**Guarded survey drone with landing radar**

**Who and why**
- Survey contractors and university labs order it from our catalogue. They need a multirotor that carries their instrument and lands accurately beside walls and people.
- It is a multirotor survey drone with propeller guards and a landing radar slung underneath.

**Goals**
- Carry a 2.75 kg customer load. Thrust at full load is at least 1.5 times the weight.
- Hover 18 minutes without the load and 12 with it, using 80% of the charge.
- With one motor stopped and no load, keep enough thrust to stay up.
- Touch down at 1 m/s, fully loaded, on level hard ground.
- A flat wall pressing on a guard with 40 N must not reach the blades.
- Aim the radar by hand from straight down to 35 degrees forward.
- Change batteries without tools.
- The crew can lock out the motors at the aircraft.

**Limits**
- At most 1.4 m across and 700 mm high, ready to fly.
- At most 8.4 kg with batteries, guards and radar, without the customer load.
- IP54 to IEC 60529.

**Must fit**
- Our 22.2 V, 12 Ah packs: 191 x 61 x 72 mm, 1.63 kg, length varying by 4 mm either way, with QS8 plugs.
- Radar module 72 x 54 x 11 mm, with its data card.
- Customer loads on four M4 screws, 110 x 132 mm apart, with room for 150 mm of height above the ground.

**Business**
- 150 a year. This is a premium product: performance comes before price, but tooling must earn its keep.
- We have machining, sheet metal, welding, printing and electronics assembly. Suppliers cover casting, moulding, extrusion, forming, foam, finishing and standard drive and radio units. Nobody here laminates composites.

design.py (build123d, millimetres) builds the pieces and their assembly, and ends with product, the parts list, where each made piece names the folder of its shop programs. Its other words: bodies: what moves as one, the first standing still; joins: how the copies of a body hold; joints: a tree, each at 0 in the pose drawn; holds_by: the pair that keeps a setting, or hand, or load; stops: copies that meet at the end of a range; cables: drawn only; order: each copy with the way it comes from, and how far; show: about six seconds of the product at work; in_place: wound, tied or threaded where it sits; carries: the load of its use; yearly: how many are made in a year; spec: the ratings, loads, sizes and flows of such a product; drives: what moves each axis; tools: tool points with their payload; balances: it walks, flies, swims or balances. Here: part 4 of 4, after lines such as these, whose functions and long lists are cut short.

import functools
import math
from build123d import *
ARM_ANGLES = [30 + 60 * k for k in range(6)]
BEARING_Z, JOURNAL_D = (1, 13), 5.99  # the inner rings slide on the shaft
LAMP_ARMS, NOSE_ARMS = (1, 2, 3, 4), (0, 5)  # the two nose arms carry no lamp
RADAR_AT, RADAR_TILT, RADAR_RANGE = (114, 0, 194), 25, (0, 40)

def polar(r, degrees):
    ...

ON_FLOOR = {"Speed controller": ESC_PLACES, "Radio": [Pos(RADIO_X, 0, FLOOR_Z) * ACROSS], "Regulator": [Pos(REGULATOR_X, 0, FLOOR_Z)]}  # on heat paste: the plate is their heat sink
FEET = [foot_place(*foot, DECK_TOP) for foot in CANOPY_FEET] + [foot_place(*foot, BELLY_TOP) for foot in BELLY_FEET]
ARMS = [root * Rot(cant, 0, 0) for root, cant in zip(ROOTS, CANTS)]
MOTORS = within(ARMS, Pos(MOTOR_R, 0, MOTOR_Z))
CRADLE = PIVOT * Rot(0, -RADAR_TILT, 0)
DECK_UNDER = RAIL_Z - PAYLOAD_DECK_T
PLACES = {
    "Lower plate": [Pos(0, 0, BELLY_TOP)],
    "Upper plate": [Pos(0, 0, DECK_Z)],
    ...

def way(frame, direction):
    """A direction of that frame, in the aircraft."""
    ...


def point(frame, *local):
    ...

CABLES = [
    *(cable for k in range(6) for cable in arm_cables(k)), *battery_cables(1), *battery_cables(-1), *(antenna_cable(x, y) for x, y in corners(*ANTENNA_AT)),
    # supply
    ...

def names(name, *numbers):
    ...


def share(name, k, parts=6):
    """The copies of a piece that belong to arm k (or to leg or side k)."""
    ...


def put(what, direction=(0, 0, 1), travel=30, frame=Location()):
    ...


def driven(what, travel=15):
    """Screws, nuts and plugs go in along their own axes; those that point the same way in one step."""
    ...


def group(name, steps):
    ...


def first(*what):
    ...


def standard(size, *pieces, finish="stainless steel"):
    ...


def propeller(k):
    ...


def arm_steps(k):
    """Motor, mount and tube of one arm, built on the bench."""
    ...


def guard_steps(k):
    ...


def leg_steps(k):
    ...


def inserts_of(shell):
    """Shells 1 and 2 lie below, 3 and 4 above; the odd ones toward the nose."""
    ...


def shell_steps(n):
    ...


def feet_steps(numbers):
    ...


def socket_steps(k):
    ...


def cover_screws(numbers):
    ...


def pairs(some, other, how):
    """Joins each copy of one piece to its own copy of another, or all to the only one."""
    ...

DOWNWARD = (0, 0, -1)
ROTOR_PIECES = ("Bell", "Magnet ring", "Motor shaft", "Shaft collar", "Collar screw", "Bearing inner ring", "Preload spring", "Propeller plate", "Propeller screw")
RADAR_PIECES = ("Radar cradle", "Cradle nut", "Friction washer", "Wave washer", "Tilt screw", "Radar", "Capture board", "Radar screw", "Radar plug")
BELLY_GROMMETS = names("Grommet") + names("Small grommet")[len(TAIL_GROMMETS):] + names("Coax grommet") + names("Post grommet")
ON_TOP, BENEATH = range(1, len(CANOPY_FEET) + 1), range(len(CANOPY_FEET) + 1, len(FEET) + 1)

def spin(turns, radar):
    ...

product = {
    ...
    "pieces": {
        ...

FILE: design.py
        **standard("CLINCH M4", "Cradle nut", "Load nut"), **standard("STANDOFF M3x8", "Standoff"), **standard("INSERT M3x5", "Insert", finish="brass"),
        **standard("NYLON M4", "Friction washer", finish="white plastic"), **standard("NYLON M3", "Controller washer", finish="white plastic"), **standard("DIN137 M4", "Wave washer"),
        **standard("ORING 35x1.5", "Arm seal", finish="black rubber"), **standard("ISO10511 M3", "Leg nut", "Sleeve nut", "Belly module nut"), **standard("ISO10642 M3x10", "Mount screw"),
        **standard("ISO4762 M3x10", "Rail screw"), **standard("ISO4762 M3x40", "Leg screw"), **standard("ISO4762 M3x45", "Clamp bolt"), **standard("ISO4762 M3x50", "Post bolt"), **standard("ISO4762 M3x55", "Leg bolt"),
        **standard("ISO4762 M4x8", "Tilt screw"), **standard("ISO4762 M4x12", "Skid screw"), **standard("ISO4762 M4x16", "Pinch screw"),
        **standard("ISO7380 M3x5", "Module screw", "Foot screw", "Bridge screw", "Fuse screw", "Stand screw"),
        **standard("ISO7380 M3x6", "Board screw", "Sensor screw", "Computer screw", "Cover screw", "Tray screw", "Camera screw", "Bracket screw", "Guard screw", "Hull screw", "Flange screw"),
        **standard("ISO7380 M3x8", "Motor screw", "Collar screw", "Lamp screw", "Post screw", "Lock screw", "Controller screw"),
        **standard("ISO7380 M3x10", "Belly module screw", "Whip screw"), **standard("ISO7380 M3x14", "Propeller screw", "Radar screw"), **standard("TAPPING 2.9x9.5", "Cap screw", "End screw"),
    },
    "bodies": {
        "frame": ["Lower plate-1"],
        **{f"rotor {k + 1}": [propeller(k), *(copy for name in ROTOR_PIECES for copy in share(name, k))] for k in range(6)},
        "radar": [copy for name in RADAR_PIECES for copy in names(name)],
    },
    "joins": [
        *pairs("Floor nut", "Lower plate", "press"), *pairs("Standoff", "Lower plate", "press"), *pairs("Deck nut", "Upper plate", "press"), *pairs("Bridge nut", "Bridge", "press"),
        *pairs("Payload nut", "Payload deck", "press"), *pairs("Cradle nut", "Radar cradle", "press"), *pairs("Load nut", "Payload deck", "press"), *pairs("Stand nut", "Socket stand", "press"),
        *[[nut, foot, "press"] for nut, foot in zip(names("Foot nut"), names("Flank foot") + names("Cover foot"))],
        *pairs("Arm rivet", "Arm", "crimp"), *pairs("Arm rivet", "Arm plug", "crimp"), *pairs("Tee rivet", "Leg", "crimp"), *pairs("Tee rivet", "Skid tee", "crimp"),
        *pairs("Skid tee", "Leg", "glue"), *pairs("Skid", "Skid core", "glue"), *pairs("Cooling plate", "Belly box", "glue"),
        *[[nut, f"Payload rail-{1 if place.position.Y > 0 else 2}", "crimp"] for nut, place in zip(names("Rivet nut"), PLACES["Rivet nut"])],
        *[[insert, f"Hull shell-{n}", "press"] for n in (1, 2, 3, 4) for insert in inserts_of(n)],  # knurled and melted in with a hot tip
        # The hull's seams are bedded in polyurethane sealant, and filled PBT grows as the plates do; the screws carry the load
        *[[f"Hull shell-{a}", f"Hull shell-{b}", "glue"] for a, b in ((1, 2), (3, 4), (1, 3), (2, 4))],
        *[[f"Hull shell-{n}", "Lower plate-1" if n < 3 else "Upper plate-1", "glue"] for n in (1, 2, 3, 4)],
        *pairs("Arm plug", "Arm", "glue"), *pairs("Stator", "Motor base", "glue"), *pairs("Magnet ring", "Bell", "glue"), *pairs("Motor shaft", "Bell", "press"), *pairs("Lamp", "Lamp box", "glue"),
        *pairs("Bearing outer ring", "Motor base", "glue"),  # retaining compound
        *pairs("Leg sleeve", "Leg flange", "weld"),  # TIG fillet
        *pairs("Pinch collar", "Leg sleeve", "clamp"), *pairs("Skid cap", "Skid", "press"),
        ["Skid marker-1", "Skid core-2", "glue"], ["Whip clip-1", "Leg-1", "glue"], ["Leg whip-1", "Whip clip-1", "glue"], *[[tie, "Leg-1", "tie"] for tie in names("Cable tie")],
        *[[tie, "Leg sleeve-2", "tie"] for tie in names("Sleeve tie")], *pairs("Plug grommet", "Canopy", "snap"),
        *[[grommet, "Belly box-1", "snap"] for grommet in BELLY_GROMMETS], *[[grommet, "Lower plate-1", "snap"] for grommet in names("Small grommet", 1, 2)],
        *[[f"{bung}-{n + 1}", f"Arm-{k + 1}", "press"] for bung, arms in (("Arm bung", LAMP_ARMS), ("Nose bung", NOSE_ARMS)) for n, k in enumerate(arms)],  # it pulls out with its leads
        *pairs("Phase liner", "Arm plug", "press"), *[[f"Lamp liner-{n + 1}", f"Arm plug-{k + 1}", "press"] for n, k in enumerate(LAMP_ARMS)],
        # Medium thread locker, which a key undoes. Every other machine screw without a lock nut or wave washer has it too,
        # or a nylon patch where it passes through the covers' plastic
        *pairs("Collar screw", "Motor shaft", "glue"), *pairs("Propeller screw", "Bell", "glue"), *pairs("Motor screw", "Motor base", "glue"), *pairs("Mount screw", "Arm plug", "glue"),
        # Self-adhesive backs and foam tape, which peel off
        ["Canopy gasket-1", "Upper plate-1", "glue"], ["Belly gasket-1", "Lower plate-1", "glue"], ["Cap gasket-1", "Canopy-1", "glue"], ["Satellite receiver-1", "Canopy-1", "glue"],
        *pairs("Battery pad", "Battery tray", "glue"), *pairs("End pad", "Battery tray", "glue"), *pairs("Sensor seal", "Lower plate", "glue"), *pairs("Breather", "Lower plate", "glue"),
        *pairs("Friction washer", "Radar cradle", "glue"), ["Bundle tie-1", "End bar-2", "glue"],
        *pairs("Battery strap", "Battery", "tie"), *pairs("Battery strap", "Battery tray", "tie"),  # buckled, and opened by hand to change a pack
        # Plugs, held by their contacts' springs and pulled by hand
        *pairs("Phase plug", "Speed controller", "press"), *pairs("Computer plug", "Payload computer", "press"),
        *pairs("Battery plug", "Battery socket", "press"), ["Radar plug-1", "Radar-1", "press"], ["Radar plug-2", "Radar-1", "press"], ["Radar plug-3", "Capture board-1", "press"],
    ],
    "joints": [
        *[{"name": f"rotor {k + 1}", "type": "hinge", "on": "frame", "moves": f"rotor {k + 1}", "at": point(motor, 0, 0, BEARING_Z[1]), "axis": way(motor, (0, 0, 1))} for k, motor in enumerate(MOTORS)],
        {"name": "radar tilt", "type": "hinge", "on": "frame", "moves": "radar", "at": list(RADAR_AT), "axis": [0, -1, 0], "range": [a - RADAR_TILT for a in RADAR_RANGE],
         "holds_by": ["Friction washer-3", "Radar bracket-1"]},  # set by hand and clamped by all four screws, of which one washer is named
    ],
    "stops": [{"joint": "radar tilt", "at": a - RADAR_TILT, "between": ["Tilt screw-3", "Radar bracket-1"]} for a in RADAR_RANGE],
    "drives": [{"joint": f"rotor {k + 1}", "by": [f"Stator-{k + 1}", f"Magnet ring-{k + 1}"], "rated": 0.5, "peak": 0.85, "speed": 7000 * 6} for k in range(6)],
    "tools": [{"on": "Payload deck-1", "at": [0, 0, DECK_UNDER], "payload_kg": 2.75}],  # the middle of the four load nuts; a load's own bracket straddles the camera
    "balances": True,  # it flies
    "carries": [{"on": ["Payload deck-1"], "newtons": 27}],
    # Supply rails
    #   Pulling both plugs isolates the aircraft. The board feeds each speed controller by a 14 AWG pair, and the regulator through a 7 A fuse.
    # 12 V, 2 A: regulator down through the power board to the navigation computer.
    # 5 V, 3 A: regulator to the flight controller, which feeds radio, receiver, GNSS, rangefinder, flow camera and sounder by their own leads.
    # Payload, on fused outlets of its own, out by the tail grommets: 12 V, 2 A for the radar computer, and 5 V, 3 A, which it passes on to radar, data card and camera.
    # Motors 1 to 6: three 16 AWG PTFE phase leads inside each arm from its speed controller; no encoder, no brake. Each lamp has a twin lead beside them.
    # Each speed controller takes a signal lead from the flight controller. The safety button's latch, the radio's own stop line and the processor's watchdog
    #   each shut the buffer in these lines; they fall low, and the motors stop.
    # The power board's shunts and divider report current and voltage to the flight controller by the sense lead.
    # Radar, its data card and the camera: USB and network leads from the computers.
    # Signal and regulator leads are sheathed multicores that carry their own return, drawn as one cable each
    # A motor's leads run in one length to its speed controller, and their bullet plugs draw out through the arm one by one. Small signal plugs aren't drawn
    "cables": CABLES,
    "order": [
        first("Lower plate-1"), *driven(names("Floor nut")), put(names("Standoff"), DOWNWARD), put(names("Small grommet", 1, 2) + ["Breather-1"]),
        put([copy for module in ON_FLOOR for copy in names(module)]), *driven(names("Module screw"), 25),
        *driven(names("Sensor seal") + names("Sensor washer")), put(["Rangefinder-1", "Flow camera-1"], DOWNWARD), *driven(names("Sensor screw"), 25),
        put(["Power board-1"]), *driven(names("Board screw")),
        put(names("Root clamp")[:6]), put(names("Clamp sleeve")), put(names("Root clamp")[6:]), *shell_steps(1), *shell_steps(2), *driven(share("Hull screw", 0, 2)), put(names("Arm seal")),
        group("deck", [first("Upper plate-1"), *driven(names("Deck nut")), *shell_steps(3), *shell_steps(4), *driven(share("Hull screw", 1, 2)), put(["Canopy gasket-1"])]), put(["@deck"]),
        # the bolts stay slack until each arm is in against its stop and turned onto its lock screw
        *driven(names("Clamp bolt") + names("Post bolt") + names("Leg bolt"), 60),
        *[step for k in range(6) for step in (arm_steps(k), put([f"@arm {k + 1}"], (1, 0, 0), 130, ARMS[k]))], *driven(names("Lock screw")),
        *[{"put": share("Phase plug", k), "path": [[0, 0, 12], [*polar(-28, a), 0], [0, 0, 40]]} for k, a in enumerate(ARM_ANGLES)],
        put(names("Payload post"), DOWNWARD), put(["Belly gasket-1"], DOWNWARD, 130), *feet_steps(BENEATH), *feet_steps(ON_TOP),
        group("belly", [first("Belly box-1"), put(["Cooling plate-1"], travel=70), *driven(BELLY_GROMMETS), *driven(names("Screw seal")[len(FEET):]),
                        *driven(["Port seal-1"]), *driven(["Service port-1"], 20), *driven(["Port nut-1"], 20),
                        put(["Companion computer-1", "Receiver-1"], travel=70), *driven(names("Belly module screw")), *driven(names("Belly module nut"), 70)]),
        put(["@belly"], DOWNWARD, 130), *cover_screws(BENEATH),
        *leg_steps(0), *leg_steps(1), {"put": names("Sleeve tie"), "in_place": "tied"},
        put(names("Pack fuse")), *driven(names("Fuse screw"), 25), *socket_steps(0), *socket_steps(1),
        group("bridge", [first("Bridge-1"), *driven(names("Bridge nut"))]), put(["@bridge"]), *driven(names("Bridge screw")),
        *driven(names("Damper")), put(["Inertia plate-1"]), put(names("Controller washer")), put(["Flight controller-1"]), *driven(names("Controller screw")),
        group("canopy", [
            first("Canopy-1"), put(names("Antenna jack"), DOWNWARD), *driven(names("Antenna seal")), *driven(names("Antenna nut")), *driven(names("Antenna")),
            put(["Satellite receiver-1", "Cap gasket-1"]), put(["Satellite cap-1"]), *driven(names("Cap screw")),
            *driven(["Button seal-1", "Panel seal-1", *names("Plug grommet")]), *driven(["Sounder-1", "Safety button-1"], 25), *driven(["Button nut-1", "Panel nut-1"], 20)]),
        put(["@canopy"], travel=40), *cover_screws(ON_TOP),
        put(names("Battery tray")), *driven(names("Tray screw")), put(names("Battery pad"), travel=50), *driven(names("End pad")),
        *[step for k in range(6) for step in guard_steps(k)],
        group("payload", [
            first("Payload deck-1"), *driven(names("Payload nut") + names("Load nut")),
            group("rails", [first("End bar-1"), put(names("Payload rail"), (-1, 0, 0)), put(["End bar-2"], (-1, 0, 0)), *driven(names("Rivet nut"))]),
            put(["@rails"]), *driven(names("End screw") + names("Rail screw")),
            put(["Payload computer-1"], travel=40), *driven(names("Computer screw"), 30), put(["Camera-1"], DOWNWARD), *driven(names("Camera screw")),
            put(["Rail whip-1"], (0, -1, 0)), *driven(names("Whip screw")), put(["Radar bracket-1"], DOWNWARD), *driven(names("Bracket screw")),
            group("radar", [first("Radar cradle-1"), *driven(names("Cradle nut"), 8), *driven(names("Friction washer")),
                            put(["Radar-1"], DOWNWARD, 20, CRADLE), put(["Capture board-1"], (1, 0, 0), 80, CRADLE), *driven(names("Radar screw"))]),
            put(["@radar"], DOWNWARD, 50), *driven(names("Wave washer")), *driven(names("Tilt screw")), *driven(names("Radar plug"))]),
        put(["@payload"], DOWNWARD, 40), *driven(names("Post screw")), *driven(names("Computer plug"), 10), put(["Bundle tie-1"], (-1, 0, 0)),
        *[step for k in range(6) for step in (put([propeller(k)], frame=MOTORS[k]), put([f"Propeller plate-{k + 1}"], frame=MOTORS[k]), *driven(share("Propeller screw", k)))],
        put(names("Battery"), travel=60), {"put": names("Battery strap"), "in_place": "threaded"}, *driven(names("Battery plug")),
    ],
    "show": [
        {"move": spin(0, -RADAR_TILT), "seconds": 0.7}, {"move": spin(0, RADAR_RANGE[1] - RADAR_TILT), "seconds": 0.9}, {"move": spin(0, 0), "seconds": 0.5},
        {"light": True, "seconds": 0.4}, {"move": spin(2, 0), "seconds": 1.3}, {"move": spin(11, 0), "seconds": 2.5, "steady": True},
    ],
    # IP54 is meant for hull, canopy and belly box; the motors are open and the radar's boards bare
    "spec": {"grams": 9700, "volts": 22.2, "ip": 54, "loads": [{"on": f"Motor mount-{k + 1}", "newtons": 35, "way": [0, 0, 1]} for k in (0, 1)]},  # full thrust on a slanted and on a side arm; the others mirror these
}
